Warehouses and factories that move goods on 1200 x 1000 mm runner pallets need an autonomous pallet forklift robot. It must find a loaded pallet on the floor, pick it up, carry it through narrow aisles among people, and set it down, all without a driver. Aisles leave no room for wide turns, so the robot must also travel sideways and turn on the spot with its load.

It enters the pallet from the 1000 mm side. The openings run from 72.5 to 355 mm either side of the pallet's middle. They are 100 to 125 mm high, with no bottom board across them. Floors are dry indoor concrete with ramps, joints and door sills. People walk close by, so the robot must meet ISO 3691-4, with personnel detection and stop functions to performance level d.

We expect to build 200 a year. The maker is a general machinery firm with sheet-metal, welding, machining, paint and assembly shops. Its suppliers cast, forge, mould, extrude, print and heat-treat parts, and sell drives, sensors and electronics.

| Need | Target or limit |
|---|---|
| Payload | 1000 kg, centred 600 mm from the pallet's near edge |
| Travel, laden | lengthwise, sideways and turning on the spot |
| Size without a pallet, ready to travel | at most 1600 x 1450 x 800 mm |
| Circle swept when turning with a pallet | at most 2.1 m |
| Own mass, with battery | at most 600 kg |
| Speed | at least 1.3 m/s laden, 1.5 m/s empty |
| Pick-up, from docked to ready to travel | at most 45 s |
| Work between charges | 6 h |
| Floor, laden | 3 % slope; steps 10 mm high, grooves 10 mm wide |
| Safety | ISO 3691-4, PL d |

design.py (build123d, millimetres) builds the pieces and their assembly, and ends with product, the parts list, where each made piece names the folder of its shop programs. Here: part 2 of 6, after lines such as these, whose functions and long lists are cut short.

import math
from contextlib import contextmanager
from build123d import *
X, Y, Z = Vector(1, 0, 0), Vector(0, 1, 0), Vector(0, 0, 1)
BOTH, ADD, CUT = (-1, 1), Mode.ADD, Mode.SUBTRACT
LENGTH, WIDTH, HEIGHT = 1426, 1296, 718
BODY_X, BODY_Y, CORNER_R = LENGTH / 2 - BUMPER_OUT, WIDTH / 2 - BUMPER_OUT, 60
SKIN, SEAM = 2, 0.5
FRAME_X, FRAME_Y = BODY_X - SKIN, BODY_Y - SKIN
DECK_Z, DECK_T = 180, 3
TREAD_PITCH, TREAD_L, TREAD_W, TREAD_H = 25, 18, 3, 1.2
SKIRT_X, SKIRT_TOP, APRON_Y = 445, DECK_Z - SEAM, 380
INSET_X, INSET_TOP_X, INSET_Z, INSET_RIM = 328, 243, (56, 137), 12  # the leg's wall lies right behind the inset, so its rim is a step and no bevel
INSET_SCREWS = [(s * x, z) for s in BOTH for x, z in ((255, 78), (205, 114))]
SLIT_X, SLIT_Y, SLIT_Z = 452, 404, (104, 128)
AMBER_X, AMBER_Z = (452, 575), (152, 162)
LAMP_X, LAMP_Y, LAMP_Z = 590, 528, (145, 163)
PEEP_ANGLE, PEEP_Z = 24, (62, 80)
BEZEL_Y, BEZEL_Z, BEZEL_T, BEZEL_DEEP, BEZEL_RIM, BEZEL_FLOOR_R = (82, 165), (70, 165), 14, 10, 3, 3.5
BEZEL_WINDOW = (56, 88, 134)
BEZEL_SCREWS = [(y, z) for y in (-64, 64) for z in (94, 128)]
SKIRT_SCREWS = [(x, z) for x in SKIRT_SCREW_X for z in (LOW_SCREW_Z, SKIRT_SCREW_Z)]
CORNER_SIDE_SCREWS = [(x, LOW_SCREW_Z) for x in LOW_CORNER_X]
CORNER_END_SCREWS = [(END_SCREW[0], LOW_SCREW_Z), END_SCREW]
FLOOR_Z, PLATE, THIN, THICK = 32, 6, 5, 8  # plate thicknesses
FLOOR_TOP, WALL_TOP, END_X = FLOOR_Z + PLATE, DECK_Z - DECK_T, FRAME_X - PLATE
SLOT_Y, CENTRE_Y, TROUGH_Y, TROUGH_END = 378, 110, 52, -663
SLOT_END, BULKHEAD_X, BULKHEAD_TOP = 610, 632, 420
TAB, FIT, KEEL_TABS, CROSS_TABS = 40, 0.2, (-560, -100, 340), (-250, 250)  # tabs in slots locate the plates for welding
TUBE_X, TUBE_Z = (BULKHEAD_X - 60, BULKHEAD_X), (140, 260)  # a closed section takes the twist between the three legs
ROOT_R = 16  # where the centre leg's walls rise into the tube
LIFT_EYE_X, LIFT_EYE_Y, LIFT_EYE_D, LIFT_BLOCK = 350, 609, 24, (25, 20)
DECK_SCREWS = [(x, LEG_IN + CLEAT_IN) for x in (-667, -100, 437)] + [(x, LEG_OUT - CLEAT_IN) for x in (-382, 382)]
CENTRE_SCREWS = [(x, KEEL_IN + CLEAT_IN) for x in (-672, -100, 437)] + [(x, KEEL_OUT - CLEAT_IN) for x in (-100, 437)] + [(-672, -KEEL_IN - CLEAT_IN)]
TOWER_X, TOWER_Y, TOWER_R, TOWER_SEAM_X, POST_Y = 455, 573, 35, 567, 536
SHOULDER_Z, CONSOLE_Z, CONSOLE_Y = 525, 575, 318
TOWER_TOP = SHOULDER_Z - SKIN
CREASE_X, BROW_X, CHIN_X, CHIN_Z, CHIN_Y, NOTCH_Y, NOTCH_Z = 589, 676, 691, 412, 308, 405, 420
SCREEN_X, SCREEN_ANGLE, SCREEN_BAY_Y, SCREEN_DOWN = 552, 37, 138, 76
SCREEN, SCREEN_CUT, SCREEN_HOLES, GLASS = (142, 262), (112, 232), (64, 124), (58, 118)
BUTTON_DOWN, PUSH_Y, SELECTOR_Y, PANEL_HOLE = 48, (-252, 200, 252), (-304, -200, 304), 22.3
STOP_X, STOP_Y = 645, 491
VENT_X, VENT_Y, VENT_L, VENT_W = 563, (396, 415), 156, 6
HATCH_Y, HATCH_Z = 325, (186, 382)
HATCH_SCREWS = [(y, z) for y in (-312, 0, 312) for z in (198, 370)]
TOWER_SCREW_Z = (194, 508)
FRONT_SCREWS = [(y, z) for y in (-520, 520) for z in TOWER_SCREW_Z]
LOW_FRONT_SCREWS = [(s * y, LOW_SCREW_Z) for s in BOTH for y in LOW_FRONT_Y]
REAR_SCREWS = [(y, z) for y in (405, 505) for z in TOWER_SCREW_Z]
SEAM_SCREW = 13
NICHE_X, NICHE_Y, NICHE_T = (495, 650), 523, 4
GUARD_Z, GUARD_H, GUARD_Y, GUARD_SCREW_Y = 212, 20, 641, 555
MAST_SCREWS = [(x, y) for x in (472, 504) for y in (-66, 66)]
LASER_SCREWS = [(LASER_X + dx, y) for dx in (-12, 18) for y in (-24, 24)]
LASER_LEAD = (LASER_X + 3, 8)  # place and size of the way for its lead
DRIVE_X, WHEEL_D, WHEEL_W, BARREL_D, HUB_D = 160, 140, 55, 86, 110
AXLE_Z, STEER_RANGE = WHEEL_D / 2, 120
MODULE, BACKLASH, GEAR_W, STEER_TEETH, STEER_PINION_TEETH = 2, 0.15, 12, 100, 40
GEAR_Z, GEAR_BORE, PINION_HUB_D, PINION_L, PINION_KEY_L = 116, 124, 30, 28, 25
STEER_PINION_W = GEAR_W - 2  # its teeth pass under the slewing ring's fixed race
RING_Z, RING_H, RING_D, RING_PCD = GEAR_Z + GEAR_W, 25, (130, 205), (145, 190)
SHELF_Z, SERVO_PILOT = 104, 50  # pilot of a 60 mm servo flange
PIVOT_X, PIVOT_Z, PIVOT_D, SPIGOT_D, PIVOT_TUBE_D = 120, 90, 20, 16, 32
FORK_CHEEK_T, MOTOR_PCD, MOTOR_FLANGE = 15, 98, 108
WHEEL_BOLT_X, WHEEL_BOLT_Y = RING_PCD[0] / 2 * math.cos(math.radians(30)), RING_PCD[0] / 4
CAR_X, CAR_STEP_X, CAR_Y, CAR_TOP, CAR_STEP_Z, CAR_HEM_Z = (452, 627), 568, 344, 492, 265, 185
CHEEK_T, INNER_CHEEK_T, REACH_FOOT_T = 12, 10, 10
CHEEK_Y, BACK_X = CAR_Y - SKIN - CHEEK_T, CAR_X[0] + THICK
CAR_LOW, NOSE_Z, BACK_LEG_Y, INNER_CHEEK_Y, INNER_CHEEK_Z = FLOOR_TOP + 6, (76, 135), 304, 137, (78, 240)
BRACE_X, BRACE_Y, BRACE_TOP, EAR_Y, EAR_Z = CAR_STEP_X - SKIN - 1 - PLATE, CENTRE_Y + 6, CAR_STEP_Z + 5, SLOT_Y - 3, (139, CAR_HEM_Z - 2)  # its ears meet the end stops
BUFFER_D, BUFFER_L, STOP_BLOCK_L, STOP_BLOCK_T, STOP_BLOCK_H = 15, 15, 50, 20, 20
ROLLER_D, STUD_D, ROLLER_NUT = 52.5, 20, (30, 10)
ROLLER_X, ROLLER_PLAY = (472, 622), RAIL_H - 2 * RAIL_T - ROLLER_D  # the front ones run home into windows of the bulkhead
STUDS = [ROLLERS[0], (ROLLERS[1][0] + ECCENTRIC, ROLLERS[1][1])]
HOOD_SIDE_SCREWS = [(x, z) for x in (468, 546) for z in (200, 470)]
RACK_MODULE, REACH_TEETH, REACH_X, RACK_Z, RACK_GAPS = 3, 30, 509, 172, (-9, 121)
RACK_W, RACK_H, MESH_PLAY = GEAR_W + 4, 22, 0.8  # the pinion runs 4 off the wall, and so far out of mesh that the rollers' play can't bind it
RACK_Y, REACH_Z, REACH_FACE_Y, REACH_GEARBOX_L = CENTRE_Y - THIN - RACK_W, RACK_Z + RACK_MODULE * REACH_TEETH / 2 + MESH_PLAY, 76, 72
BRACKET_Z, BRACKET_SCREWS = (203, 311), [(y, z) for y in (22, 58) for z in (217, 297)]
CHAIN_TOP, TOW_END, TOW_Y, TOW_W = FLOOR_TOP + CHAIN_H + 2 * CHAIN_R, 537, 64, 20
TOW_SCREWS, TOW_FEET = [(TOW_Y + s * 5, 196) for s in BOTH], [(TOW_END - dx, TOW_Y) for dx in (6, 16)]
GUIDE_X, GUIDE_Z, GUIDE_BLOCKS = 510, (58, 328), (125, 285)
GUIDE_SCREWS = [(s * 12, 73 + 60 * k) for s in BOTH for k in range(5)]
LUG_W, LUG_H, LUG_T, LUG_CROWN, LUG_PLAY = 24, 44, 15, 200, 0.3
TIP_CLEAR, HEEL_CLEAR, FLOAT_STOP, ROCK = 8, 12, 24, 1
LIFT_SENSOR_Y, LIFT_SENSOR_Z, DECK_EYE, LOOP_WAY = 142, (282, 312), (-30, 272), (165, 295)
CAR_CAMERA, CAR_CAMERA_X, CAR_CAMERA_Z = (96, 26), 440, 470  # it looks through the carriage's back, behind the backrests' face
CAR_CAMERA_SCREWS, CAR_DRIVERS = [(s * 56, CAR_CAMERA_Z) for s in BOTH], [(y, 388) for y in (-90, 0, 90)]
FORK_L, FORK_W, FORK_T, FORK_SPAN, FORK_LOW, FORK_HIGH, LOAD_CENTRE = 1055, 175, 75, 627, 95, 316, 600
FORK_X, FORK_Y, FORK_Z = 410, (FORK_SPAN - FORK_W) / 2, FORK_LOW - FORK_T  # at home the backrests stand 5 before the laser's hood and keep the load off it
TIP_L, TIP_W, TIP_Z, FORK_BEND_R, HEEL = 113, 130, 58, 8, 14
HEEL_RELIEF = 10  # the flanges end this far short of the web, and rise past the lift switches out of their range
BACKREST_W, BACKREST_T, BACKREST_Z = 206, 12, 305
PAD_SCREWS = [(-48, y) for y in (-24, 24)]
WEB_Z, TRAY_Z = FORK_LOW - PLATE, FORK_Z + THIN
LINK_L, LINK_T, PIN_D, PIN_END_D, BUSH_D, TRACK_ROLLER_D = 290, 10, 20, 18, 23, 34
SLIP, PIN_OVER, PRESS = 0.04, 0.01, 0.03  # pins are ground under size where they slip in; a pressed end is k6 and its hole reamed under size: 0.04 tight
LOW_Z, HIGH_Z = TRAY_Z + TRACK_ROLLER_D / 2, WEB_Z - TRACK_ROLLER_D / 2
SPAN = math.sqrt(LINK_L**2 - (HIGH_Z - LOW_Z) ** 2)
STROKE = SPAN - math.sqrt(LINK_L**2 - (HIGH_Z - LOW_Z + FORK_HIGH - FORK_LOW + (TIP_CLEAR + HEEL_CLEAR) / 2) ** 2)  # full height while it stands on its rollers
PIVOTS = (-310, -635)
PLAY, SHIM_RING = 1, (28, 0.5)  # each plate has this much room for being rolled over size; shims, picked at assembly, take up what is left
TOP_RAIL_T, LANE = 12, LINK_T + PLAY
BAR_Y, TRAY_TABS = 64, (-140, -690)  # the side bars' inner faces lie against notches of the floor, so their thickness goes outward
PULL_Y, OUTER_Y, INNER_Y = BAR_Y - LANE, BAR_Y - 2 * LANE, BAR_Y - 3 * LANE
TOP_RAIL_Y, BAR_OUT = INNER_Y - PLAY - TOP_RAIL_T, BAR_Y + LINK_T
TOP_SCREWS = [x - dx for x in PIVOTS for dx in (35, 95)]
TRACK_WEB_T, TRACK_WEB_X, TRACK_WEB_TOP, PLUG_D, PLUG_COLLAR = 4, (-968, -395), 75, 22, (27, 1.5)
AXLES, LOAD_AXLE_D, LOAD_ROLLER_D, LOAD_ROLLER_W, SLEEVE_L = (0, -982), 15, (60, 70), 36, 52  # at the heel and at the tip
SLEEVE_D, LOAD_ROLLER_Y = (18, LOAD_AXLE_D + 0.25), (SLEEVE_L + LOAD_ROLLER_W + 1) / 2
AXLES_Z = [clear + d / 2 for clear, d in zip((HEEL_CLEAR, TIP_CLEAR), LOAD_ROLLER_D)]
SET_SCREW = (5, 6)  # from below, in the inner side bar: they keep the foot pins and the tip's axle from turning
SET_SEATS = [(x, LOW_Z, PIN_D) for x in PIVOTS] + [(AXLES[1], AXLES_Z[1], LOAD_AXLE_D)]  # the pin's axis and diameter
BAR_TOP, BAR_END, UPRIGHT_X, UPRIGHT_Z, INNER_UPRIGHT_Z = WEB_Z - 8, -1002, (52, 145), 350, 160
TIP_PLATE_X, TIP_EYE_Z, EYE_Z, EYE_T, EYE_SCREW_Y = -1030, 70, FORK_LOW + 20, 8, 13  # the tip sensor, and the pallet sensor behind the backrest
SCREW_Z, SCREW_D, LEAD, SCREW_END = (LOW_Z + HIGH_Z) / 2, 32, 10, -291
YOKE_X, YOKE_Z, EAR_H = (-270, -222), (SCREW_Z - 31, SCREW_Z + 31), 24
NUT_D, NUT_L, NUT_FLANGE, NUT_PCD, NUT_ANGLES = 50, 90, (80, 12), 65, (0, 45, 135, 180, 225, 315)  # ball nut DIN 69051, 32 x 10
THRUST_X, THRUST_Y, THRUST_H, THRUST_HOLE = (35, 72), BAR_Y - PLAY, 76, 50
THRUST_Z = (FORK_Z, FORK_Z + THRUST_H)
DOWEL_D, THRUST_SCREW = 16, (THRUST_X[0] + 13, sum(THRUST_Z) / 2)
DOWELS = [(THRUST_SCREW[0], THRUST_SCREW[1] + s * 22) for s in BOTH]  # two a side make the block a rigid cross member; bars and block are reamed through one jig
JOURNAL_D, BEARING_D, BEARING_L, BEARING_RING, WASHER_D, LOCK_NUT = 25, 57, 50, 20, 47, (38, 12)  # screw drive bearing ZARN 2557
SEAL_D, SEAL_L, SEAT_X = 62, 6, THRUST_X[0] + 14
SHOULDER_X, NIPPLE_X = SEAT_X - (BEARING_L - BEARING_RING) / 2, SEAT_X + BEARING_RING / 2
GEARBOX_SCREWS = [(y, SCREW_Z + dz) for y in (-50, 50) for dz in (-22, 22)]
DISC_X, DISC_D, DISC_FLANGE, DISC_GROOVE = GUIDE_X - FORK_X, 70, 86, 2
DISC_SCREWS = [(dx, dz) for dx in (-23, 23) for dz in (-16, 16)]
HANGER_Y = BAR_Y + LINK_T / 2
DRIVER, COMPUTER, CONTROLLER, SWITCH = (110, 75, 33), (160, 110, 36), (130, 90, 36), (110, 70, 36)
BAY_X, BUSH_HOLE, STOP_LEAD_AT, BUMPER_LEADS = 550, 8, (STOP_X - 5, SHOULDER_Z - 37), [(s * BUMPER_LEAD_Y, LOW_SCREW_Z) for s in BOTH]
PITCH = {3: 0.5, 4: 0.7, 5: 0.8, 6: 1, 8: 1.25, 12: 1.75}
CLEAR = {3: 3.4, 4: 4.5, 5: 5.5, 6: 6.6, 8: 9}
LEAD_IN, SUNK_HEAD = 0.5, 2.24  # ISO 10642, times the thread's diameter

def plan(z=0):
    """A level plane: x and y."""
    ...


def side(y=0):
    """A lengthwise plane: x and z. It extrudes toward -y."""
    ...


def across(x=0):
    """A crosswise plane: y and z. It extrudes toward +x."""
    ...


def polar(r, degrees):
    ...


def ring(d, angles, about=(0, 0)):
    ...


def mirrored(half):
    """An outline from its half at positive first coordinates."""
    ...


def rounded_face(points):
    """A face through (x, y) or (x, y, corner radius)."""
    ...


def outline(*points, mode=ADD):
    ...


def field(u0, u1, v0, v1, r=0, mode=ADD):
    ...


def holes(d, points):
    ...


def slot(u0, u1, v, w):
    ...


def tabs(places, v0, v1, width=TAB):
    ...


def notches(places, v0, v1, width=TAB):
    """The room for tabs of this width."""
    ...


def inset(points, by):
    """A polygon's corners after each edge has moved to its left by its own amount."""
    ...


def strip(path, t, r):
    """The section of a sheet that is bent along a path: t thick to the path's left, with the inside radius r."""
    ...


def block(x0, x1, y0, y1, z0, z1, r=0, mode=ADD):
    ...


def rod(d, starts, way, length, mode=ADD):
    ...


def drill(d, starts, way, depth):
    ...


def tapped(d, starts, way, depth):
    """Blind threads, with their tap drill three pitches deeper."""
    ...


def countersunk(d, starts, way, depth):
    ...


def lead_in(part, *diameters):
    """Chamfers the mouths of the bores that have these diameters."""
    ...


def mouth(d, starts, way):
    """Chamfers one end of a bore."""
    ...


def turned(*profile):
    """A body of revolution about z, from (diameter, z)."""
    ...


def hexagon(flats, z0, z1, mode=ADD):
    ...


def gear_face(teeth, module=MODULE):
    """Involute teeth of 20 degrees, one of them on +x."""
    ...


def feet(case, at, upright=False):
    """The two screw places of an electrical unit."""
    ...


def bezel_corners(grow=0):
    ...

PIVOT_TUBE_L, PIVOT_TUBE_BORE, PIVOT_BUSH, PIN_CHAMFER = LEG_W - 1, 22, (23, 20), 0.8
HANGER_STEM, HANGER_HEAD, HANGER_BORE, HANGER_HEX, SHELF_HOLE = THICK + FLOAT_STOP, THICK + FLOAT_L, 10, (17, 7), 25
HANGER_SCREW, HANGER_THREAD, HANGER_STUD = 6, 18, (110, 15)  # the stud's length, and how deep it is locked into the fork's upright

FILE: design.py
def pin(d, length, groove=None, puller=None):
    """A ground shaft with a lead-in at each end; groove: (diameter, width, distance from the end); puller: (thread, depth) to draw it out by."""
    with BuildPart() as shaft:
        Cylinder(d / 2, length)
        chamfer(shaft.edges().filter_by(GeomType.CIRCLE), PIN_CHAMFER)
        for s in BOTH if groove else ():
            z0, z1 = s * (length / 2 - groove[2]), s * (length / 2 - groove[2] - groove[1])
            revolve(Plane.XZ * rounded_face([(groove[0] / 2, z0), (d, z0), (d, z1), (groove[0] / 2, z1)]), Axis.Z, mode=CUT)
        if puller:
            tapped(puller[0], [(0, 0, length / 2)], -Z, puller[1])
    return shaft.part


ARM_PIN_L, ARM_PIN_D, SPIGOT_L, SPIGOT_RELIEF = FRAME_Y - SLOT_Y - 1, PIVOT_D - SLIP, THICK - 0.5, (14.4, 2)
ARM_HEAD_D, ARM_HEAD_LAND, ARM_SOCKET = 24, 0.5, (10, 6)
SPIGOT = [(SPIGOT_D - 2 * PIN_CHAMFER, 0), (SPIGOT_D, PIN_CHAMFER), (SPIGOT_D, SPIGOT_L), (ARM_PIN_D - 2 * LEAD_IN, SPIGOT_L), (ARM_PIN_D, SPIGOT_L + LEAD_IN)]
ARM_HEAD = [(ARM_PIN_D, ARM_PIN_L - ARM_HEAD_LAND - (ARM_HEAD_D - ARM_PIN_D) / 2), (ARM_HEAD_D, ARM_PIN_L - ARM_HEAD_LAND), (ARM_HEAD_D, ARM_PIN_L)]


def make_arm_pin():
    """It slips through the outer wall and the bushes, and is screwed into the slot wall up to its shoulder, with thread locker. Its head ties the outer wall to the slot wall against the wheel's side thrust."""
    (floor, width), (flats, depth) = SPIGOT_RELIEF, ARM_SOCKET
    with BuildPart() as shaft:
        turned((0, 0), *SPIGOT, *ARM_HEAD, (0, ARM_PIN_L))
        revolve(Plane.XZ * rounded_face([(floor / 2, SPIGOT_L - width), (SPIGOT_D, SPIGOT_L - width), (SPIGOT_D, SPIGOT_L), (floor / 2, SPIGOT_L)]), Axis.Z, mode=CUT)
        drill(flats, [(0, 0, ARM_PIN_L)], -Z, depth + 2)
        hexagon(flats, ARM_PIN_L - depth, ARM_PIN_L, CUT)
    return shaft.part


GEAR_HUB = [(162, GEAR_W - 1), (162, GEAR_W), (RING_D[0] - 0.04, GEAR_W), (RING_D[0] - 0.04, GEAR_W + 2.5), (RING_D[0] - 1.04, GEAR_W + 3)]  # spigot for the slewing ring


def make_steering_gear():
    with BuildPart() as gear:
        extrude(gear_face(STEER_TEETH), amount=GEAR_HUB[0][1], dir=Z)
        turned((0, GEAR_HUB[0][1]), *GEAR_HUB, (0, GEAR_HUB[-1][1]))
        Hole(GEAR_BORE / 2)
        drill(CLEAR[8], [(a * WHEEL_BOLT_X, b * WHEEL_BOLT_Y, 0) for a in BOTH for b in BOTH], Z, GEAR_W)
        countersunk(8, [(0, s * RING_PCD[0] / 2, 0) for s in BOTH], Z, GEAR_W)
    return gear.part


SHAFT_D, KEY, KEYWAY_TO = 14, 5, 9.3  # DIN 6885 on a 14 mm gearbox shaft


def pinion(teeth, module, width):
    with BuildPart() as wheel:
        extrude(gear_face(teeth, module), amount=width, dir=Z)
        rod(PINION_HUB_D, [(0, 0, width)], Z, PINION_L - width)
        Hole(SHAFT_D / 2)
        lead_in(wheel, SHAFT_D)
        block(0, KEYWAY_TO, -KEY / 2, KEY / 2, 0, PINION_L, mode=CUT)
    return wheel.part


def make_steering_pinion():
    return pinion(STEER_PINION_TEETH, MODULE, STEER_PINION_W)


def make_reach_pinion():
    return pinion(REACH_TEETH, RACK_MODULE, GEAR_W)


def make_wheel_cheek():
    with BuildPart() as cheek:
        with BuildSketch(side(FORK_CHEEK_T / 2)):
            outline(*mirrored([(55, AXLE_Z - 55, 54), (55, GEAR_Z - 14, 1), (73, GEAR_Z - 14, 2), (73, GEAR_Z), (38, GEAR_Z, 2), (24, AXLE_Z + 55, 20)]))  # its crown rises into the gear's bore
            holes(BARREL_D, [(0, AXLE_Z)])
            holes(CLEAR[5], ring(MOTOR_PCD, range(45, 360, 90), (0, AXLE_Z)))
        extrude(amount=FORK_CHEEK_T)
        lead_in(cheek, BARREL_D)
        drill(CLEAR[8], [(s * WHEEL_BOLT_X, 0, GEAR_Z) for s in BOTH], -Z, 14)
    return cheek.part


# ---------------------------------------------------------------- carriage
def eye_holes(y, z):
    """A pallet sensor is screwed behind a plate, and looks through it"""
    holes(13, [(y, z)])
    holes(3, [(y + s * EYE_SCREW_Y, z) for s in BOTH])


def make_carriage_back():
    top = CAR_TOP - SKIN - SEAM
    with BuildPart() as plate:
        with BuildSketch(across(CAR_X[0])):
            outline(*mirrored([(BACK_LEG_Y, CAR_HEM_Z, 20), (BACK_LEG_Y, NOSE_Z[0] + 6, 6), (CHEEK_Y, NOSE_Z[0] + 6), (CHEEK_Y, top)]))  # a leg stiffens each cheek down to its rear roller
            holes(CLEAR[8], BRACKET_SCREWS)
            holes(CLEAR[4], TOW_SCREWS)
            holes(4, CAR_CAMERA_SCREWS + [p for at in CAR_DRIVERS for p in feet(DRIVER, at, True)])
            holes(12, [(s * LIFT_SENSOR_Y, z) for s in BOTH for z in LIFT_SENSOR_Z])
            holes(BUSH_HOLE, [(s * LOOP_WAY[0], LOOP_WAY[1]) for s in BOTH])
            eye_holes(*DECK_EYE)
            with Locations((0, CAR_CAMERA_Z)):
                RectangleRounded(CAR_CAMERA[0] + 1, CAR_CAMERA[1] + 1, 8, mode=CUT)
        extrude(amount=THICK)
    return plate.part


def cheek_plate(hand):
    nose, step, top = ROLLER_X[1] + 23, BULKHEAD_X - BUFFER_L, CAR_TOP - SKIN - 3
    with BuildPart() as cheek:
        with BuildSketch(side(CHEEK_T / 2)):
            outline((CAR_X[0], NOSE_Z[0], 6), (GUIDE_X - 26, CAR_LOW, 6), (step, CAR_LOW, 4), (step, NOSE_Z[0], 4), (nose, NOSE_Z[0], 20), (nose, NOSE_Z[1], 20), (BRACE_X, NOSE_Z[1]),
                    (BRACE_X, BRACE_TOP), (CAR_X[1] - 3, BRACE_TOP, 4), (CAR_X[1] - 3, top, 4), (CAR_X[0], top))
            field(BACK_X + 25, CAR_X[1] - 35, UPRIGHT_Z + 25, top - 35, 15, CUT)
            holes(STUD_D, STUDS)
            holes(5, HOOD_SIDE_SCREWS)
        extrude(amount=CHEEK_T)
        countersunk(6, [(GUIDE_X + dx, hand * CHEEK_T / 2, z) for dx, z in GUIDE_SCREWS], -hand * Y, CHEEK_T)
    return cheek.part


def make_near_cheek():
    return cheek_plate(-1)


def make_far_cheek():
    return cheek_plate(1)


def make_inner_cheek():
    """The fork's lug slides in its slot, greased"""
    (low, top), half, crown = INNER_CHEEK_Z, LUG_W / 2 + LUG_PLAY, GUIDE_BLOCKS[0] + LUG_H / 2 + 8
    with BuildPart() as cheek:
        with BuildSketch(side(INNER_CHEEK_T / 2)):
            outline((CAR_X[0], low, 10), (GUIDE_X - half, low, 3), (GUIDE_X - half, crown, 10), (GUIDE_X + half, crown, 10), (GUIDE_X + half, low, 3), (BRACE_X, low), (BRACE_X, BRACE_TOP),
                    (BRACE_X - 14, BRACE_TOP, 6), (BRACE_X - 34, top, 20), (BACK_X, top), (BACK_X, CAR_HEM_Z), (CAR_X[0], CAR_HEM_Z))
        extrude(amount=INNER_CHEEK_T)
    return cheek.part


def make_carriage_brace():
    """It straddles the centre leg and closes a box round each fork's root."""
    out = CHEEK_Y + CHEEK_T
    with BuildPart() as brace:
        with BuildSketch(across(BRACE_X)):
            outline(*mirrored([(BRACE_Y, CAR_HEM_Z + 2, 5), (BRACE_Y, CAR_LOW, 6), (CHEEK_Y, CAR_LOW), (CHEEK_Y, NOSE_Z[1]), (out, NOSE_Z[1]), (out + 4, EAR_Z[0]), (EAR_Y, EAR_Z[0], 3),
                               (EAR_Y, EAR_Z[1], 12), (out - 1, EAR_Z[1], 1), (out - 1, BRACE_TOP)]))
        extrude(amount=PLATE)
    return brace.part


def make_nose_gusset():
    """About the middle of its thickness, so that it serves either hand."""
    face = BRACE_X + PLATE
    with BuildPart() as gusset:
        with BuildSketch():
            outline((face, BRACE_Y + 6), (face + 20, BRACE_Y + 6, 10), (ROLLER_X[1] + 3, CHEEK_Y - 90, 40), (ROLLER_X[1] + 3, CHEEK_Y), (face, CHEEK_Y))
        extrude(amount=PLATE / 2, both=True)
    return gusset.part


def make_carriage_tie():
    """It lies on the brace as its flange, and keeps the boxes round the forks' roots square."""
    with BuildPart() as tie:
        with BuildSketch(plan(BRACE_TOP)):
            field(BRACE_X, CAR_X[1] - 7, -CHEEK_Y, CHEEK_Y)
        extrude(amount=THICK)
    return tie.part


def make_float_shelf():
    with BuildPart() as shelf:
        with BuildSketch(plan(-THICK / 2)):
            field(BACK_X, FORK_X + UPRIGHT_X[1], FORK_Y + 44, CHEEK_Y)
            holes(SHELF_HOLE, [(GUIDE_X, FORK_Y + HANGER_Y)])
        extrude(amount=THICK)
    return shelf.part


def make_reach_bracket():
    face, nose, heel, low = REACH_FACE_Y + THICK, REACH_X + 34, BACK_X + REACH_FOOT_T, REACH_Z - 35
    with BuildPart() as bracket:
        with BuildSketch(side(face)):
            outline((BACK_X, BRACKET_Z[1]), (BACK_X, BRACKET_Z[0]), (heel, BRACKET_Z[0]), (heel, low, 4), (nose, low, 6), (nose, REACH_Z + 40, 10), (heel + 12, BRACKET_Z[1], 6))
            holes(SERVO_PILOT + FIT, [(REACH_X, REACH_Z)])
        extrude(amount=THICK)
        countersunk(5, [(x, face, z) for x, z in ring(70, range(45, 360, 90), (REACH_X, REACH_Z))], -Y, THICK)
    return bracket.part


def make_reach_foot():
    with BuildPart() as foot:
        with BuildSketch(across(BACK_X)):
            outline((8, BRACKET_Z[0], 6), (REACH_FACE_Y, BRACKET_Z[0]), (REACH_FACE_Y, BRACKET_Z[1]), (8, BRACKET_Z[1], 6))
            holes(8, BRACKET_SCREWS)
        extrude(amount=REACH_FOOT_T)
    return foot.part


def make_chain_bracket():
    """Its step passes over the deck's end when the forks are run out."""
    step_x, step_z = BACK_X + 20, DECK_Z + 3
    with BuildPart() as bracket:
        with BuildSketch(side(TOW_Y + TOW_W / 2)):
            strip([(BACK_X, BRACKET_Z[0] - 1), (BACK_X, step_z), (step_x, step_z), (step_x, CHAIN_TOP), (TOW_END, CHAIN_TOP)], 3, 3)
        extrude(amount=TOW_W)
        drill(4, [(BACK_X, y, z) for y, z in TOW_SCREWS], X, 3)
        drill(CLEAR[3], [(*p, CHAIN_TOP) for p in TOW_FEET], Z, 3)
    return bracket.part


def make_carriage_hood():
    with BuildPart() as hood:
        with BuildSketch(across(CAR_X[0])):
            strip([(CAR_Y, CAR_HEM_Z), (CAR_Y, CAR_TOP), (-CAR_Y, CAR_TOP), (-CAR_Y, CAR_HEM_Z)], SKIN, SKIN)
        extrude(amount=CAR_X[1] - CAR_X[0])
        block(CAR_STEP_X, CAR_X[1], -CAR_Y, CAR_Y, CAR_HEM_Z, CAR_STEP_Z, mode=CUT)
        drill(CLEAR[5], [(x, -CAR_Y, z) for x, z in HOOD_SIDE_SCREWS], Y, 2 * CAR_Y)
    return hood.part


def make_carriage_front():
    half, top, hem = CAR_Y - SKIN, CAR_TOP - SKIN, CAR_HEM_Z + 2
    with BuildPart() as front:
        with BuildSketch(side(half)):
            strip([(CAR_STEP_X, CHAIN_TOP - 10), (CAR_STEP_X, CAR_STEP_Z), (CAR_X[1], CAR_STEP_Z), (CAR_X[1], top)], SKIN, SKIN)
        extrude(amount=2 * half)
        with BuildSketch(across(CAR_STEP_X - 5)):  # a tongue in the trough keeps fingers from the pinion
            outline((-CAR_Y, 0), (CAR_Y, 0), (CAR_Y, hem), (RACK_Y + RACK_W - 3, hem, 3), (RACK_Y + RACK_W - 3, DECK_Z, 3), (RACK_Y - 4, DECK_Z, 3), (RACK_Y - 4, CHAIN_TOP, 4), (TROUGH_Y + 4, CHAIN_TOP, 4),
                    (TROUGH_Y + 4, hem, 3), (-CAR_Y, hem))
            for s in BOTH:
                outline((s * (half - 2), top), (s * half, top), (s * half, top - 2))
        extrude(amount=80, mode=CUT)
    return front.part


# ---------------------------------------------------------------- fork
def make_fork_top():
    bend, neck = FORK_BEND_R + PLATE, TIP_L - FORK_L
    half, tip = FORK_W / 2 - bend, TIP_W / 2 - bend
    with BuildPart() as top:
        with BuildSketch(plan(WEB_Z)):
            outline((HEEL, -half), (HEEL, half), (neck, half), (-FORK_L, tip), (-FORK_L, -tip), (neck, -half))
        extrude(amount=PLATE)
        for s in BOTH:  # a long flange and a short one at the tip on each side, with a relief between them
            for start, end, gaps, foot in (((HEEL, s * half), (neck, s * half), (HEEL_RELIEF, 4), FORK_Z + 2), ((neck, s * half), (-FORK_L, s * tip), (4, 4), TIP_Z)):
                start, end = Vector(*start), Vector(*end)
                along = (end - start).normalized()
                out = along.cross(Z) * s
                with BuildSketch(Plane(start + along * gaps[0], x_dir=out, z_dir=out.cross(Z))):
                    strip([(bend, foot), (bend, FORK_LOW), (-1, FORK_LOW)], PLATE, FORK_BEND_R)
                extrude(amount=(end - start).length - sum(gaps), dir=along)
        countersunk(6, [(x, s * (TOP_RAIL_Y + TOP_RAIL_T / 2), FORK_LOW) for x in TOP_SCREWS for s in BOTH], -Z, PLATE)
        drill(3, [(x, y, FORK_LOW) for x, y in PAD_SCREWS], -Z, PLATE)
    return top.part


def make_backrest():
    with BuildPart() as plate:
        with BuildSketch(across()):
            outline(*mirrored([(FORK_W / 2 - 22, FORK_LOW), (BACKREST_W / 2, FORK_LOW + 20, 6), (BACKREST_W / 2, BACKREST_Z, 8)]))
            eye_holes(0, EYE_Z)
        extrude(amount=BACKREST_T)
    return plate.part


def make_heel_pad():
    with BuildPart() as pad:
        with BuildSketch(plan(FORK_LOW)):
            field(-66, -30, -36, 36, 3)
            field(-36, -12, -20, 20, 3)
        extrude(amount=3)
        countersunk(3, [(x, y, FORK_LOW + 3) for x, y in PAD_SCREWS], -Z, 3)
    return pad.part


TRAY_X = (AXLES[0] - LOAD_ROLLER_D[0] / 2 - 4, AXLES[1] + LOAD_ROLLER_D[1] / 2 + 1)
TRAY_Y = BAR_OUT + TRACK_WEB_T + 1


def make_tray_floor():
    with BuildPart() as floor:
        with BuildSketch(plan(FORK_Z)):
            field(TRAY_X[0], TRACK_WEB_X[0] - 2, -TRAY_Y, TRAY_Y, 3)
            field(TRAY_X[1], AXLES[1], -BAR_Y, BAR_Y, 1, CUT)  # two tails run on beside the rollers and tie in the side bars' ends
            for s in BOTH:
                notches(TRAY_TABS, s * BAR_Y, s * TRAY_Y)
            holes(SET_SCREW[0] + 1, [(x, s * HANGER_Y) for x in PIVOTS for s in BOTH])  # ways to the set screws, for either hand
        extrude(amount=THIN)
    return floor.part


def side_bar(outer):
    """The fork hangs on the carriage by the outer one's upright: it rocks on the lower disc, and the upper one stops it in a slot. The inner one carries the lug."""
    (front, back), r = UPRIGHT_X, TRACK_ROLLER_D / 2
    head = [(back, UPRIGHT_Z, 4), (DISC_X - 8, UPRIGHT_Z), (front, UPRIGHT_Z - 25, 10)] if outer else [(back, INNER_UPRIGHT_Z, 20), (front, INNER_UPRIGHT_Z, 20)]
    with BuildPart() as bar:
        with BuildSketch(side(LINK_T / 2)):
            outline((back - 60, FORK_Z, 20), (back, BAR_TOP, 20), *head, (front, CAR_HEM_Z - 10 if outer else BAR_TOP + 36, 20), (front - 36, BAR_TOP, 20), (-956, BAR_TOP, 6), (-968, TIP_Z - 2, 4), (BAR_END, TIP_Z - 2, 8),
                    (BAR_END, TRAY_Z, 8), (TRAY_X[0] + 2, TRAY_Z), (TRAY_X[0] + 12, FORK_Z, 10))
            tabs(TRAY_TABS, FORK_Z, TRAY_Z)
            for x in PIVOTS:  # track of the lower rollers; its ends stop the lift
                field(x - SPAN - r, x - SPAN + STROKE + r, 0, LOW_Z + r + 0.4, 5, CUT)
            holes(PIN_D, [(x, LOW_Z) for x in PIVOTS])
            holes(LOAD_AXLE_D - PRESS, [(AXLES[0], AXLES_Z[0])])
            holes(LOAD_AXLE_D, [(AXLES[1], AXLES_Z[1])])
            holes(DOWEL_D, DOWELS)
            holes(CLEAR[8], [THRUST_SCREW])
            if outer:
                holes(DISC_D, [(DISC_X, GUIDE_BLOCKS[0])])
                slot(DISC_X - polar(GUIDE_BLOCKS[1] - GUIDE_BLOCKS[0], ROCK)[1], DISC_X, GUIDE_BLOCKS[1], DISC_D)
            else:  # the driver's ways to the lower disc's screws
                holes(12, [(DISC_X + dx, GUIDE_BLOCKS[0] + dz) for dx, dz in DISC_SCREWS])
        extrude(amount=LINK_T)
        lead_in(bar, PIN_D, LOAD_AXLE_D, LOAD_AXLE_D - PRESS, DOWEL_D)
        if outer:
            tapped(HANGER_SCREW, [(DISC_X, 0, UPRIGHT_Z)], -Z, HANGER_STUD[1] + 2)
        else:
            for x, z, _ in SET_SEATS:
                drill(SET_SCREW[0], [(x, 0, TRAY_Z)], Z, z - TRAY_Z)
    return bar.part


def make_inner_side_bar():
    return side_bar(False)


def make_outer_side_bar():
    return side_bar(True)


def make_guide_lug():
    """Its flanks are crowned, so that it rocks in its slot."""
    half, sag = LUG_H / 2, LUG_CROWN - math.sqrt(LUG_CROWN**2 - (LUG_H / 2) ** 2)
    with BuildPart() as lug:
        with BuildSketch(side(LUG_T / 2)) as shape:
            with BuildLine():
                for s in BOTH:
                    ThreePointArc((s * (LUG_W / 2 - sag), -half), (s * LUG_W / 2, 0), (s * (LUG_W / 2 - sag), half))
                    Line((sag - LUG_W / 2, s * half), (LUG_W / 2 - sag, s * half))
            make_face()
            fillet(shape.vertices(), 4)
        extrude(amount=LUG_T)
    return lug.part

def make_track_web():
    """Welded to the floor and the outside of a side bar, it closes the rollers' tracks and carries the shear past them."""
    (front, back), arch = TRACK_WEB_X, 17
    with BuildPart() as web:
        with BuildSketch(side(TRACK_WEB_T / 2)):
            outline((back, TRAY_Z), (back, TRACK_WEB_TOP, 10), (front + 30, TRACK_WEB_TOP, 10), (front + 13, TIP_Z - 5, 10), (front, TIP_Z - 5, 6), (front, TRAY_Z))
            field(PIVOTS[1] - arch, PIVOTS[1] + arch, 0, LOW_Z + arch, arch, CUT)  # room for the foot pin's circlip
            holes(PLUG_D - PRESS, [(x - SPAN, LOW_Z) for x in PIVOTS])  # the slide pins go in here
        extrude(amount=TRACK_WEB_T)
        lead_in(web, PLUG_D - PRESS)
    return web.part


PLUG = [(PLUG_D + PIN_OVER - 2 * LEAD_IN, 0), (PLUG_D + PIN_OVER, LEAD_IN), (PLUG_D + PIN_OVER, TRACK_WEB_T), (PLUG_COLLAR[0], TRACK_WEB_T), (PLUG_COLLAR[0], TRACK_WEB_T + PLUG_COLLAR[1])]


def make_track_plug():
    """It is pressed in to its collar; the thread is for drawing it out."""
    with BuildPart() as plug:
        turned((6, 0), *PLUG, (6, PLUG[-1][1]))
    return plug.part


def make_thrust_shim():
    """Cut from sheet of 0.5 to 1.5, and picked to fill the gap between the thrust block and a side bar."""
    with BuildPart() as shim:
        with BuildSketch(side(PLAY / 2)):
            field(*THRUST_X, *THRUST_Z, 3)
            holes(DOWEL_D + 0.5, DOWELS)
            holes(CLEAR[8], [THRUST_SCREW])
        extrude(amount=PLAY)
    return shim.part


BLOCK_W, DISC_WEB, DISC_PLAY = 62, 3, 0.6
DISC_GROOVE_W = BLOCK_W + FIT
DISC_END = DISC_WEB + LINK_T + DISC_PLAY
DISC = [(DISC_FLANGE, -DISC_GROOVE), (DISC_FLANGE, DISC_WEB - DISC_PLAY), (DISC_D - FIT, DISC_WEB - DISC_PLAY), (DISC_D - FIT, DISC_END - LEAD_IN), (DISC_D - FIT - 2 * LEAD_IN, DISC_END)]


def make_fork_disc():
    """Its groove straddles a guide block, so that the screws take no shear; it runs greased in the fork's upright."""
    with BuildPart() as disc:
        turned((0, DISC[0][1]), *DISC, (0, DISC_END))
        block(-DISC_FLANGE, DISC_FLANGE, -DISC_GROOVE_W / 2, DISC_GROOVE_W / 2, -DISC_GROOVE, 0, mode=CUT)
        drill(CLEAR[6], [(dz, dx, 0) for dx, dz in DISC_SCREWS], Z, DISC_END)
    return disc.part


def make_disc_cover():
    with BuildPart() as cover:
        with BuildSketch(plan(DISC_END)):
            field(GUIDE_BLOCKS[0] - 25, GUIDE_BLOCKS[1] + 25, -32, 32, 8)
            holes(CLEAR[6], [(z + dz, dx) for z in GUIDE_BLOCKS for dx, dz in DISC_SCREWS])
        extrude(amount=THIN)
    return cover.part


TIP_SENSOR_SCREWS = [(s * EYE_SCREW_Y, TIP_EYE_Z) for s in BOTH]


def make_tip_plate():
    """It closes the top channel's nose; the tip sensor's lead goes through it, and on inside the channel."""
    with BuildPart() as plate:
        with BuildSketch(across(TIP_PLATE_X)):
            outline(*mirrored([(62, TIP_Z, 3), (62, WEB_Z - FORK_BEND_R), (62 - FORK_BEND_R, WEB_Z)]))
            holes(3, TIP_SENSOR_SCREWS)
            holes(BUSH_HOLE, [(0, TIP_EYE_Z)])
        extrude(amount=PLATE)
    return plate.part


def link(middle):
    with BuildPart() as arm:
        with BuildSketch():
            outline((-16.5, -15.5, 15.8), (LINK_L / 2, -22, 100), (LINK_L + 16.5, -15.5, 15.8), (LINK_L + 16.5, 15.5, 15.8), (LINK_L / 2, 22, 100), (-16.5, 15.5, 15.8))
            holes(BUSH_D, [(0, 0)])
            holes(middle, [(LINK_L / 2, 0)])
            holes(PIN_END_D - PRESS, [(LINK_L, 0)])
        extrude(amount=LINK_T / 2, both=True)
        lead_in(arm, BUSH_D, PIN_END_D - PRESS)
    return arm.part


def make_inner_link():
    return link(BUSH_D)


def make_outer_link():
    return link(PIN_END_D - PRESS)


def make_top_rail():
    foot = LOW_Z + PIN_D / 2 + 1
    with BuildPart() as rail:
        with BuildSketch(side(TOP_RAIL_T / 2)):
            field(PIVOTS[1] - SPAN - 18, PIVOTS[0] + 18, foot, WEB_Z, 3)
            for x in PIVOTS:
                holes(BUSH_D, [(x, HIGH_Z)])
                slot(x - SPAN - 1, x - SPAN + STROKE + 1, HIGH_Z, PIN_D + 0.3)
                field(x - SPAN / 2 - 16, x - SPAN / 2 + 15, 0, HIGH_Z, 9, CUT)  # room for the centre pin
        extrude(amount=TOP_RAIL_T)
        lead_in(rail, BUSH_D)
        tapped(6, [(x, 0, WEB_Z) for x in TOP_SCREWS], -Z, 13)
    return rail.part


def make_pull_bar():
    head, tail, foot, top = YOKE_X[1] + 16, PIVOTS[1] - SPAN - 19, TRAY_Z + 0.5, WEB_Z - 2
    with BuildPart() as bar:
        with BuildSketch(side(LINK_T / 2)):
            outline((head - 8, foot, 6), (head, SCREW_Z - 6, 6), (head, top, 6), (PIVOTS[1] - STROKE - 30, top, 100), (tail, LOW_Z + 23, 16), (tail, foot, 16))
            field(YOKE_X[0] - 0.2, YOKE_X[1], SCREW_Z - EAR_H / 2 - 0.2, SCREW_Z + EAR_H / 2 + 0.2, mode=CUT)
            with Locations(*((YOKE_X[1] - 7, SCREW_Z + s * (EAR_H / 2 - 2)) for s in BOTH)):  # no sharp corner where the yoke pulls
                SlotOverall(14, 8, mode=CUT)
            for x in PIVOTS:
                slot(x + 1, x - STROKE - 1, LOW_Z, PIN_D + 0.6)
                holes(PIN_D, [(x - SPAN, LOW_Z)])
        extrude(amount=LINK_T)
        lead_in(bar, PIN_D)
    return bar.part


YOKE = mirrored([(PULL_Y - 8, YOKE_Z[0], 3), (PULL_Y - 8, SCREW_Z - EAR_H / 2, 7), (BAR_Y - PLAY, SCREW_Z - EAR_H / 2, 1), (BAR_Y - PLAY, SCREW_Z + EAR_H / 2, 1), (PULL_Y - 8, SCREW_Z + EAR_H / 2, 7), (PULL_Y - 8, YOKE_Z[1], 3)])


def make_yoke():
    with BuildPart() as yoke:
        with BuildSketch(across(YOKE_X[0])):
            outline(*YOKE)
            holes(NUT_D, [(0, SCREW_Z)])
        extrude(amount=YOKE_X[1] - YOKE_X[0])
        mouth(NUT_D, [(YOKE_X[0], 0, SCREW_Z)], X)
        tapped(8, [(YOKE_X[0], y, z) for y, z in ring(NUT_PCD, NUT_ANGLES, (0, SCREW_Z))], X, NUT_TAP)
    return yoke.part


NUT_TAP, GEARBOX_TAP, NIPPLE_TAP = 15, 11, 7


def make_thrust_block():
    with BuildPart() as housing:
        block(*THRUST_X, -THRUST_Y, THRUST_Y, *THRUST_Z)
        drill(SEAL_D, [(THRUST_X[0], 0, SCREW_Z)], X, SEAL_L)
        drill(THRUST_HOLE, [(THRUST_X[0], 0, SCREW_Z)], X, SEAT_X - THRUST_X[0])
        drill(BEARING_D, [(SEAT_X, 0, SCREW_Z)], X, THRUST_X[1] - SEAT_X)  # seat of a ZARN 2557
        mouth(SEAL_D, [(THRUST_X[0], 0, SCREW_Z)], X)
        mouth(BEARING_D, [(THRUST_X[1], 0, SCREW_Z)], -X)
        tapped(6, [(THRUST_X[1], y, z) for y, z in GEARBOX_SCREWS], -X, GEARBOX_TAP)
        drill(6, [(NIPPLE_X, 0, THRUST_Z[1])], -Z, NIPPLE_TAP)  # grease goes to the groove of the bearing's outer ring
        drill(6 - PITCH[6], [(NIPPLE_X, 0, THRUST_Z[1])], -Z, THRUST_Z[1] - SCREW_Z)
        for s in BOTH:
            drill(DOWEL_D - PRESS, [(x, s * THRUST_Y, z) for x, z in DOWELS], -s * Y, 24)
            mouth(DOWEL_D - PRESS, [(x, s * THRUST_Y, z) for x, z in DOWELS], -s * Y)
            tapped(8, [(THRUST_SCREW[0], s * THRUST_Y, THRUST_SCREW[1])], -s * Y, 18)
    return housing.part


PIN_GROOVE, AXLE_GROOVE, CLIP_Y = (19, 1.3, 1.8), (14.3, 1.1, 1.6), BAR_OUT + PLAY + 0.3  # DIN 471 20 x 1.2 and 15 x 1
FOOT_PIN_L, LOAD_AXLE_L = (2 * (CLIP_Y + groove[1] + groove[2]) for groove in (PIN_GROOVE, AXLE_GROOVE))
UPPER_ROLLER_W, SLIDE_PIN_L = 2 * (TOP_RAIL_Y - PLAY), 2 * BAR_OUT - PLAY
HEEL_CLIP_Y = SLEEVE_L / 2 - 0.4
HEEL_AXLE_L = BAR_OUT - HEEL_CLIP_Y + sum(AXLE_GROOVE[1:])
HEEL_AXLE = [(LOAD_AXLE_D - SLIP - 2 * PIN_CHAMFER, 0), (LOAD_AXLE_D - SLIP, PIN_CHAMFER), (LOAD_AXLE_D - SLIP, HEEL_AXLE_L - LINK_T - 1), (LOAD_AXLE_D + PIN_OVER, HEEL_AXLE_L - LINK_T),
             (LOAD_AXLE_D + PIN_OVER, HEEL_AXLE_L), (21, HEEL_AXLE_L), (21, HEEL_AXLE_L + 3)]


def make_foot_pin():
    return pin(PIN_D - SLIP, FOOT_PIN_L, PIN_GROOVE)


def make_slide_pin():
    """It is shut in between the track webs."""
    return pin(PIN_D - SLIP, SLIDE_PIN_L)


def make_heel_axle():
    """A stub, since the lift screw runs between the heel rollers; it is pressed into a side bar up to its head."""
    d, width, edge = AXLE_GROOVE
    with BuildPart() as axle:
        turned((0, 0), *HEEL_AXLE, (0, HEEL_AXLE[-1][1]))
        revolve(Plane.XZ * rounded_face([(d / 2, edge), (d, edge), (d, edge + width), (d / 2, edge + width)]), Axis.Z, mode=CUT)
    return axle.part


def make_load_axle():
    return pin(LOAD_AXLE_D - SLIP, LOAD_AXLE_L, AXLE_GROOVE)


def pin_end(lane):
    """Half of a shouldered pin, from its end: a link is pressed onto each end, up to the shoulder."""
    d, end = PIN_END_D + PIN_OVER, lane + LINK_T
    return [(d - 2 * PIN_CHAMFER, end), (d, end - PIN_CHAMFER), (d, lane), (PIN_D - SLIP - 0.6, lane), (PIN_D - SLIP, lane - 0.3)]


def shouldered_pin(lane):
    with BuildPart() as shaft:
        half = [(0, lane + LINK_T), *pin_end(lane)]
        turned(*half, *((d, -z) for d, z in reversed(half)))
    return shaft.part


def make_outer_pin():
    return shouldered_pin(OUTER_Y)


def make_inner_pin():
    return shouldered_pin(INNER_Y)


def roller(d, bore, width):
    with BuildPart() as tube:
        Cylinder(d / 2, width)
        Hole(bore / 2)
        lead_in(tube, d, bore)
    return tube.part


def make_lower_roller():
    return roller(TRACK_ROLLER_D, BUSH_D, LINK_T)


def make_upper_roller():
    return roller(TRACK_ROLLER_D, BUSH_D, UPPER_ROLLER_W)


def make_axle_sleeve():
    return roller(*SLEEVE_D, SLEEVE_L)


# ---------------------------------------------------------------- deck and covers
def deck_layout(hand):
    """Outline, screws and lifting holes of an outer deck (hand -1 or 1) or the centre deck (0)."""
    if not hand:
        end = TUBE_X[0] - ROOT_R
        return [(-FRAME_X, -CENTRE_Y), (end, -CENTRE_Y), (end, TROUGH_Y), (TROUGH_END, TROUGH_Y), (TROUGH_END, CENTRE_Y), (-FRAME_X, CENTRE_Y)], CENTRE_SCREWS, []
    edge = [(-FRAME_X, hand * SLOT_Y), (TOWER_X, hand * SLOT_Y), (TOWER_X, hand * FRAME_Y, 50), (-FRAME_X, hand * FRAME_Y, CORNER_R - SKIN)]
    return edge, [(x, hand * y) for x, y in DECK_SCREWS], [(s * LIFT_EYE_X, hand * LIFT_EYE_Y) for s in BOTH]


def treads(hand):
    """Place and angle of each raised tread, in herringbone order."""
    edge, screws, eyes = deck_layout(hand)
    middle, rows = (hand * (SLOT_Y + FRAME_Y) / 2, 9) if hand else ((TROUGH_Y - CENTRE_Y) / 2, 6)
    first, count = TREAD_PITCH - FRAME_X, 45 if hand else 49
    spots = [(first + i * TREAD_PITCH, middle + (j - (rows - 1) / 2) * TREAD_PITCH, 45 if (i + j) % 2 else -45) for i in range(count) for j in range(rows)]
    keep_off = [(p, 22) for p in screws] + [(p, 29) for p in eyes] + [(p[:2], 50) for p in edge if len(p) > 2]
    return [s for s in spots if all(math.dist(s[:2], p) > r for p, r in keep_off)]


def deck(hand):
    edge, screws, eyes = deck_layout(hand)
    with BuildPart() as tread:
        with BuildSketch():
            Rectangle(TREAD_L + 2 * TREAD_H, TREAD_W + 2 * TREAD_H)
        with BuildSketch(plan(TREAD_H)):
            Rectangle(TREAD_L, TREAD_W)
        loft(ruled=True)
    with BuildPart() as plate:
        with BuildSketch(plan(WALL_TOP)):
            outline(*edge)
            if eyes:
                holes(LIFT_EYE_D, eyes)
        extrude(amount=DECK_T)
        countersunk(4, [(x, y, DECK_Z) for x, y in screws], -Z, DECK_T)
    upper, lower = (plate.faces().sort_by(Axis.Z)[k] for k in (-1, 0))
    skin = [face for face in plate.faces() if face not in (upper, lower)]
    root, *bump = tread.faces().sort_by(Axis.Z)
    for face, z in ((upper, DECK_Z), (lower, WALL_TOP)):  # the treads are embossed: both faces of the sheet rise
        places = [Location((x, y, z), a) for x, y, a in treads(hand)]
        skin += [Face(face.outer_wire(), [*face.inner_wires(), *(root.outer_wire().moved(p) for p in places)]), *(f.moved(p) for p in places for f in bump)]
    return Solid(Shell(skin))


def make_near_deck():
    return deck(-1)


def make_far_deck():
    return deck(1)


def make_centre_deck():
    return deck(0)


def inset_corners(grow=0):
    corners = inset(mirrored([(INSET_X, INSET_Z[0]), (INSET_TOP_X, INSET_Z[1])]), [-grow] * 4)
    return [(*p, r) for p, r in zip(corners, (1, 40 + grow, 40 + grow, 1))]


def make_side_skirt():
    with BuildPart() as skirt:
        with BuildSketch(side(BODY_Y)):
            field(SEAM - SKIRT_X, SKIRT_X - SEAM, FLOOR_Z, SKIRT_TOP)
            outline(*inset_corners(), mode=CUT)
            holes(CLEAR[5], SKIRT_SCREWS)
        extrude(amount=SKIN)
    return skirt.part


def make_side_inset():
    with BuildPart() as panel:
        with BuildSketch(side(FRAME_Y + 1)):
            outline(*inset_corners(-SEAM))
            holes(CLEAR[4], INSET_SCREWS)
        extrude(amount=1)
    return panel.part


def make_inset_rim():
    with BuildPart() as rim:
        with BuildSketch(side(BODY_Y)):
            outline(*inset_corners(-SEAM))
            outline(*inset_corners(-INSET_RIM), mode=CUT)
        extrude(amount=1)
    return rim.part


def corner_cover(hand):
    centre = Vector(BODY_X - CORNER_R, BODY_Y - CORNER_R)
    with BuildPart() as cover:
        with BuildSketch(plan(FLOOR_Z)):
            strip([(BODY_X, APRON_Y), (BODY_X, BODY_Y), (SKIRT_X, BODY_Y)], SKIN, CORNER_R - SKIN)
        extrude(amount=SKIRT_TOP - FLOOR_Z)
        block(SLIT_X, LENGTH, SLIT_Y, WIDTH, *SLIT_Z, mode=CUT)
        block(LAMP_X, LENGTH, LAMP_Y, WIDTH, *LAMP_Z, mode=CUT)
        block(*AMBER_X, FRAME_Y, WIDTH, *AMBER_Z, mode=CUT)
        with BuildSketch(plan(PEEP_Z[0])):  # window before the scanner's display
            outline((centre.X, centre.Y), *ring(4 * CORNER_R, (45 - PEEP_ANGLE, 45 + PEEP_ANGLE), (centre.X, centre.Y)))
        extrude(amount=PEEP_Z[1] - PEEP_Z[0], mode=CUT)
        drill(CLEAR[5], [(x, FRAME_Y, z) for x, z in CORNER_SIDE_SCREWS], Y, SKIN)
        drill(CLEAR[5], [(FRAME_X, y, z) for y, z in CORNER_END_SCREWS], X, SKIN)
        if hand < 0:
            mirror(about=Plane.XZ, mode=Mode.REPLACE)
    return cover.part


def make_left_corner_cover():
    return corner_cover(1)


def make_right_corner_cover():
    return corner_cover(-1)


def make_tower_front():
    with BuildPart() as shell:
        with BuildSketch(plan(FLOOR_Z)):
            strip([(TOWER_SEAM_X + SEAM, -TOWER_Y), (BODY_X, -TOWER_Y), (BODY_X, TOWER_Y), (NICHE_X[1], TOWER_Y)], SKIN, TOWER_R - SKIN)
        extrude(amount=TOWER_TOP - FLOOR_Z)
        for s in BOTH:
            block(TOWER_X, LENGTH, s * (APRON_Y - SEAM), s * WIDTH, 0, DECK_Z, mode=CUT)
        with BuildSketch(across(FRAME_X)):
            outline(*mirrored([(CHIN_Y + 7, NOTCH_Z, 35), (NOTCH_Y, TOWER_TOP)]))
            field(-HATCH_Y - SEAM, HATCH_Y + SEAM, HATCH_Z[0] - SEAM, HATCH_Z[1] + SEAM, 4)
            outline(*((*p, 3) for p in bezel_corners(SEAM)))
        extrude(amount=SKIN, mode=CUT)
        drill(CLEAR[5], [(FRAME_X, y, z) for y, z in FRONT_SCREWS + LOW_FRONT_SCREWS], X, SKIN)
        drill(BUSH_HOLE, [(FRAME_X, y, z) for y, z in BUMPER_LEADS], X, SKIN)
        drill(CLEAR[5], [(TOWER_SEAM_X + SEAM_SCREW, -TOWER_Y, z) for z in TOWER_SCREW_Z], Y, SKIN)
    return shell.part


def tower_rear(hand, end):
    with BuildPart() as shell:
        with BuildSketch(plan(DECK_Z)):
            strip([(end, hand * TOWER_Y), (TOWER_X, hand * TOWER_Y), (TOWER_X, hand * SLOT_Y)][::hand], SKIN, TOWER_R - SKIN)
        extrude(amount=TOWER_TOP - DECK_Z)
        drill(CLEAR[5], [(TOWER_X, hand * y, z) for y, z in REAR_SCREWS], X, SKIN)
        if hand < 0:
            drill(CLEAR[5], [(TOWER_SEAM_X - SEAM_SCREW, -TOWER_Y, z) for z in TOWER_SCREW_Z], Y, SKIN)
    return shell.part


def make_near_tower_cover():
    return tower_rear(-1, TOWER_SEAM_X - SEAM)


def make_far_tower_cover():
    return tower_rear(1, NICHE_X[0])


def make_hatch():
    with BuildPart() as hatch:
        with BuildSketch(across(FRAME_X)):
            field(-HATCH_Y, HATCH_Y, *HATCH_Z, 4)
            holes(CLEAR[5], HATCH_SCREWS)
        extrude(amount=SKIN)
    return hatch.part


def bezel_recess(depth):
    """The bevelled recess of the front bezel at a depth under its face."""
    return [(*p, BEZEL_FLOOR_R + BEZEL_DEEP - depth) for p in bezel_corners(-BEZEL_RIM - depth)]


def make_front_bezel():
    with BuildPart() as bezel:
        with BuildSketch(across(BODY_X - BEZEL_T)):
            outline(*((*p, 3) for p in bezel_corners()))
            field(-BEZEL_WINDOW[0], BEZEL_WINDOW[0], *BEZEL_WINDOW[1:], BEZEL_FLOOR_R, CUT)
            holes(CLEAR[4], BEZEL_SCREWS)
        extrude(amount=BEZEL_T)
        for depth in (0, BEZEL_DEEP):
            with BuildSketch(across(BODY_X - depth)):
                outline(*bezel_recess(depth))
        loft(ruled=True, mode=CUT)
    return bezel.part


def make_cable_guard():
    x0, x1 = NICHE_X[0] + SEAM + NICHE_T, NICHE_X[1] - SEAM - NICHE_T
    with BuildPart() as guard:
        with BuildSketch(plan(GUARD_Z - GUARD_H / 2)):
            strip([(x1, GUARD_SCREW_Y - 14), (x1, GUARD_Y), (x0, GUARD_Y), (x0, GUARD_SCREW_Y - 14)], 3, 3)
        extrude(amount=GUARD_H)
        drill(CLEAR[4], [(x0, GUARD_SCREW_Y + dy, GUARD_Z) for dy in (-6, 6)], X, x1 - x0)
    return guard.part


# ---------------------------------------------------------------- console: a weldment of sheet facets, given by their middle surfaces
FOLD_R = 8
TOP_MID, SHOULDER_MID = CONSOLE_Z - SKIN / 2, SHOULDER_Z - SKIN / 2
SCREEN_TOP = Vector(SCREEN_X, 0, TOP_MID)
SCREEN_WAY = Vector(polar(1, SCREEN_ANGLE)[0], 0, -polar(1, SCREEN_ANGLE)[1])
SCREEN_UP = SCREEN_WAY.cross(Y)
CREASE, BROW, CHIN = Vector(CREASE_X, 0, TOP_MID), Vector(BROW_X, 0, SHOULDER_MID), Vector(CHIN_X, 0, CHIN_Z)
LIP = BROW + (CHIN - BROW) * ((SCREEN_TOP - BROW).dot(SCREEN_UP) / (CHIN - BROW).dot(SCREEN_UP))
SLOPE_WAY = (BROW - CREASE).normalized()
SLOPE_UP, APRON_OUT = SLOPE_WAY.cross(Y), (CHIN - BROW).normalized().cross(Y)
SCREEN_FACE = Plane(SCREEN_TOP + SCREEN_WAY * SCREEN_DOWN + SCREEN_UP * (SKIN / 2), x_dir=SCREEN_WAY, z_dir=SCREEN_UP)
BUTTON_AT = CREASE + SLOPE_WAY * BUTTON_DOWN + SLOPE_UP * (SKIN / 2)


def flared(p, hand):
    """Where the flank of the screen's recess, which opens at 45 degrees, meets a line across the console."""
    return p + Y * (hand * (SCREEN_BAY_Y + (p - SCREEN_TOP).dot(SCREEN_UP)))


FLANK = [flared(p, 1) for p in (SCREEN_TOP, CREASE, BROW, LIP)]
GUSSET = [Vector(BROW_X, SLOT_Y, SHOULDER_MID), Vector(CHIN_X, NOTCH_Y + 3, SHOULDER_MID), Vector(CHIN_X, CHIN_Y, CHIN_Z)]
FLANK_UP, GUSSET_OUT = (SCREEN_UP - Y).normalized(), (GUSSET[2] - GUSSET[0]).cross(GUSSET[1] - GUSSET[0]).normalized()
RAMP_UP = {s: Vector(0, s * (CONSOLE_Z - SHOULDER_Z), SLOT_Y - CONSOLE_Y).normalized() for s in BOTH}


def facet(corners, back, radii=None):
    """A flat of sheet through corners in space, each edge set back by its amount."""
    normal = sum((a.cross(b) for a, b in zip(corners, [*corners[1:], corners[0]])), Vector()).normalized()
    plane = Plane(corners[0], x_dir=corners[1] - corners[0], z_dir=normal)
    points = inset([tuple(plane.to_local_coords(p))[:2] for p in corners], back)
    extrude(plane.offset(-SKIN / 2) * rounded_face([(*p, r) for p, r in zip(points, radii or [0] * len(points))]), amount=SKIN, dir=normal)
    return [plane.from_local_coords(p) for p in points]


def setback(a, b, r=0):
    """How far two facets with the normals a and b stop short of their crease: for a bend of radius r, or corner to corner for a weld."""
    return (r + SKIN / 2) * math.tan(math.radians(a.get_angle(b)) / 2)


GUSSET_LAP = SKIN / 2 / math.tan(math.radians(Z.get_angle(GUSSET_OUT)) / 2)  # the shoulder lies over the gusset's edge: a closed corner


def fold(first, second, a, b):
    """The bend between the edge of one facet and the edge of the next; a and b are their normals on the bend's outside."""
    axis = a.cross(b).normalized()
    ends = [sorted(p.dot(axis) for p in edge) for edge in (first, second)]
    start, length = max(ends[0][0], ends[1][0]), min(ends[0][1], ends[1][1]) - max(ends[0][0], ends[1][0])
    centre = first[0] + axis * (start - first[0].dot(axis)) - a * (FOLD_R + SKIN / 2)
    section = Plane(centre, x_dir=a, z_dir=a.cross(axis)) * rounded_face([(FOLD_R, 0), (FOLD_R + SKIN, 0), (FOLD_R + SKIN, length), (FOLD_R, length)])
    revolve(section, Axis(centre, axis), a.get_angle(b))


def make_console_top():
    rear_top, rear_low = Vector(TOWER_X, 0, TOP_MID), Vector(TOWER_X, 0, SHOULDER_MID)
    bend, crease, flank = setback(Z, RAMP_UP[1], FOLD_R), setback(Z, SLOPE_UP), setback(Z, FLANK_UP)
    notch = GUSSET[0] + (GUSSET[1] - GUSSET[0]) * ((BODY_X - BROW_X) / (CHIN_X - BROW_X))
    with BuildPart() as top:
        crown = facet([rear_top + Y * CONSOLE_Y, CREASE + Y * CONSOLE_Y, flared(CREASE, 1), flared(SCREEN_TOP, 1), flared(SCREEN_TOP, -1), flared(CREASE, -1), CREASE - Y * CONSOLE_Y, rear_top - Y * CONSOLE_Y],
                      [bend, crease, flank, setback(Z, SCREEN_UP), flank, crease, bend, 0])
        for s, edge in ((1, crown[:2]), (-1, crown[6:])):
            ramp = facet([rear_top + Y * (s * CONSOLE_Y), CREASE + Y * (s * CONSOLE_Y), BROW + Y * (s * SLOT_Y), rear_low + Y * (s * SLOT_Y)], [bend, setback(RAMP_UP[1], SLOPE_UP), bend, 0])
            corners = [Vector(x, s * y, SHOULDER_MID) for x, y in ((TOWER_X, SLOT_Y), (BROW_X, SLOT_Y), (BODY_X, notch.Y), (BODY_X, TOWER_Y), (TOWER_X, TOWER_Y))]
            shoulder = facet(corners, [bend, -GUSSET_LAP, 0, 0, 0], [0, 0, 0, TOWER_R, TOWER_R])
            fold(edge, ramp[:2], Z, RAMP_UP[s])
            fold(ramp[2:], shoulder[:2], -RAMP_UP[s], -Z)
        block(*NICHE_X, NICHE_Y + NICHE_T, WIDTH, TOWER_TOP, SHOULDER_Z, 3, CUT)
        drill(PANEL_HOLE, [(STOP_X, s * STOP_Y, SHOULDER_Z) for s in BOTH], -Z, SKIN)
        drill(CLEAR[4], [(x, y, CONSOLE_Z) for x, y in LASER_SCREWS], -Z, SKIN)
        drill(CLEAR[5], [(x, y, CONSOLE_Z) for x, y in MAST_SCREWS], -Z, SKIN)
        drill(LASER_LEAD[1], [(LASER_LEAD[0], 0, CONSOLE_Z)], -Z, SKIN)
        with BuildSketch(plan(TOWER_TOP)):  # the speaker's slots
            with Locations(*((VENT_X, y) for y in VENT_Y)):
                SlotOverall(VENT_L, VENT_W)
        extrude(amount=SKIN, mode=CUT)
    return top.part


def make_console_face():
    bend, flank, gusset = setback(SLOPE_UP, APRON_OUT, FOLD_R), setback(APRON_OUT, FLANK_UP), setback(APRON_OUT, GUSSET_OUT)
    with BuildPart() as face:
        apron = facet([BROW + Y * SLOT_Y, flared(BROW, 1), flared(LIP, 1), flared(LIP, -1), flared(BROW, -1), BROW - Y * SLOT_Y, CHIN - Y * CHIN_Y, CHIN + Y * CHIN_Y],
                      [bend, flank, setback(APRON_OUT, SCREEN_UP), flank, bend, gusset, 0, gusset])
        for s, edge in ((1, apron[:2]), (-1, apron[4:6])):
            slope = facet([BROW + Y * (s * SLOT_Y), flared(BROW, s), flared(CREASE, s), CREASE + Y * (s * CONSOLE_Y)], [bend, setback(SLOPE_UP, FLANK_UP), setback(SLOPE_UP, Z), setback(SLOPE_UP, RAMP_UP[1])])
            fold(slope[:2], edge, SLOPE_UP, APRON_OUT)
        drill(PANEL_HOLE, [BUTTON_AT + Y * y for y in PUSH_Y + SELECTOR_Y], -SLOPE_UP, SKIN)
    return face.part


def make_screen_plate():
    with BuildPart() as plate:
        facet([flared(SCREEN_TOP, 1), flared(SCREEN_TOP, -1), flared(LIP, -1), flared(LIP, 1)], [setback(SCREEN_UP, n) for n in (Z, FLANK_UP, APRON_OUT, FLANK_UP)])
        with BuildSketch(SCREEN_FACE):
            RectangleRounded(SCREEN_CUT[0] + 1, SCREEN_CUT[1] + 1, 2)
            with GridLocations(2 * SCREEN_HOLES[0], 2 * SCREEN_HOLES[1], 2, 2):
                Circle(CLEAR[3] / 2)
        extrude(amount=-SKIN, mode=CUT)
    return plate.part


def make_screen_flank():
    with BuildPart() as flank:
        facet(FLANK, [setback(FLANK_UP, n) for n in (Z, SLOPE_UP, APRON_OUT, SCREEN_UP)], [0.5, 0, 0, 0])
    return flank.part
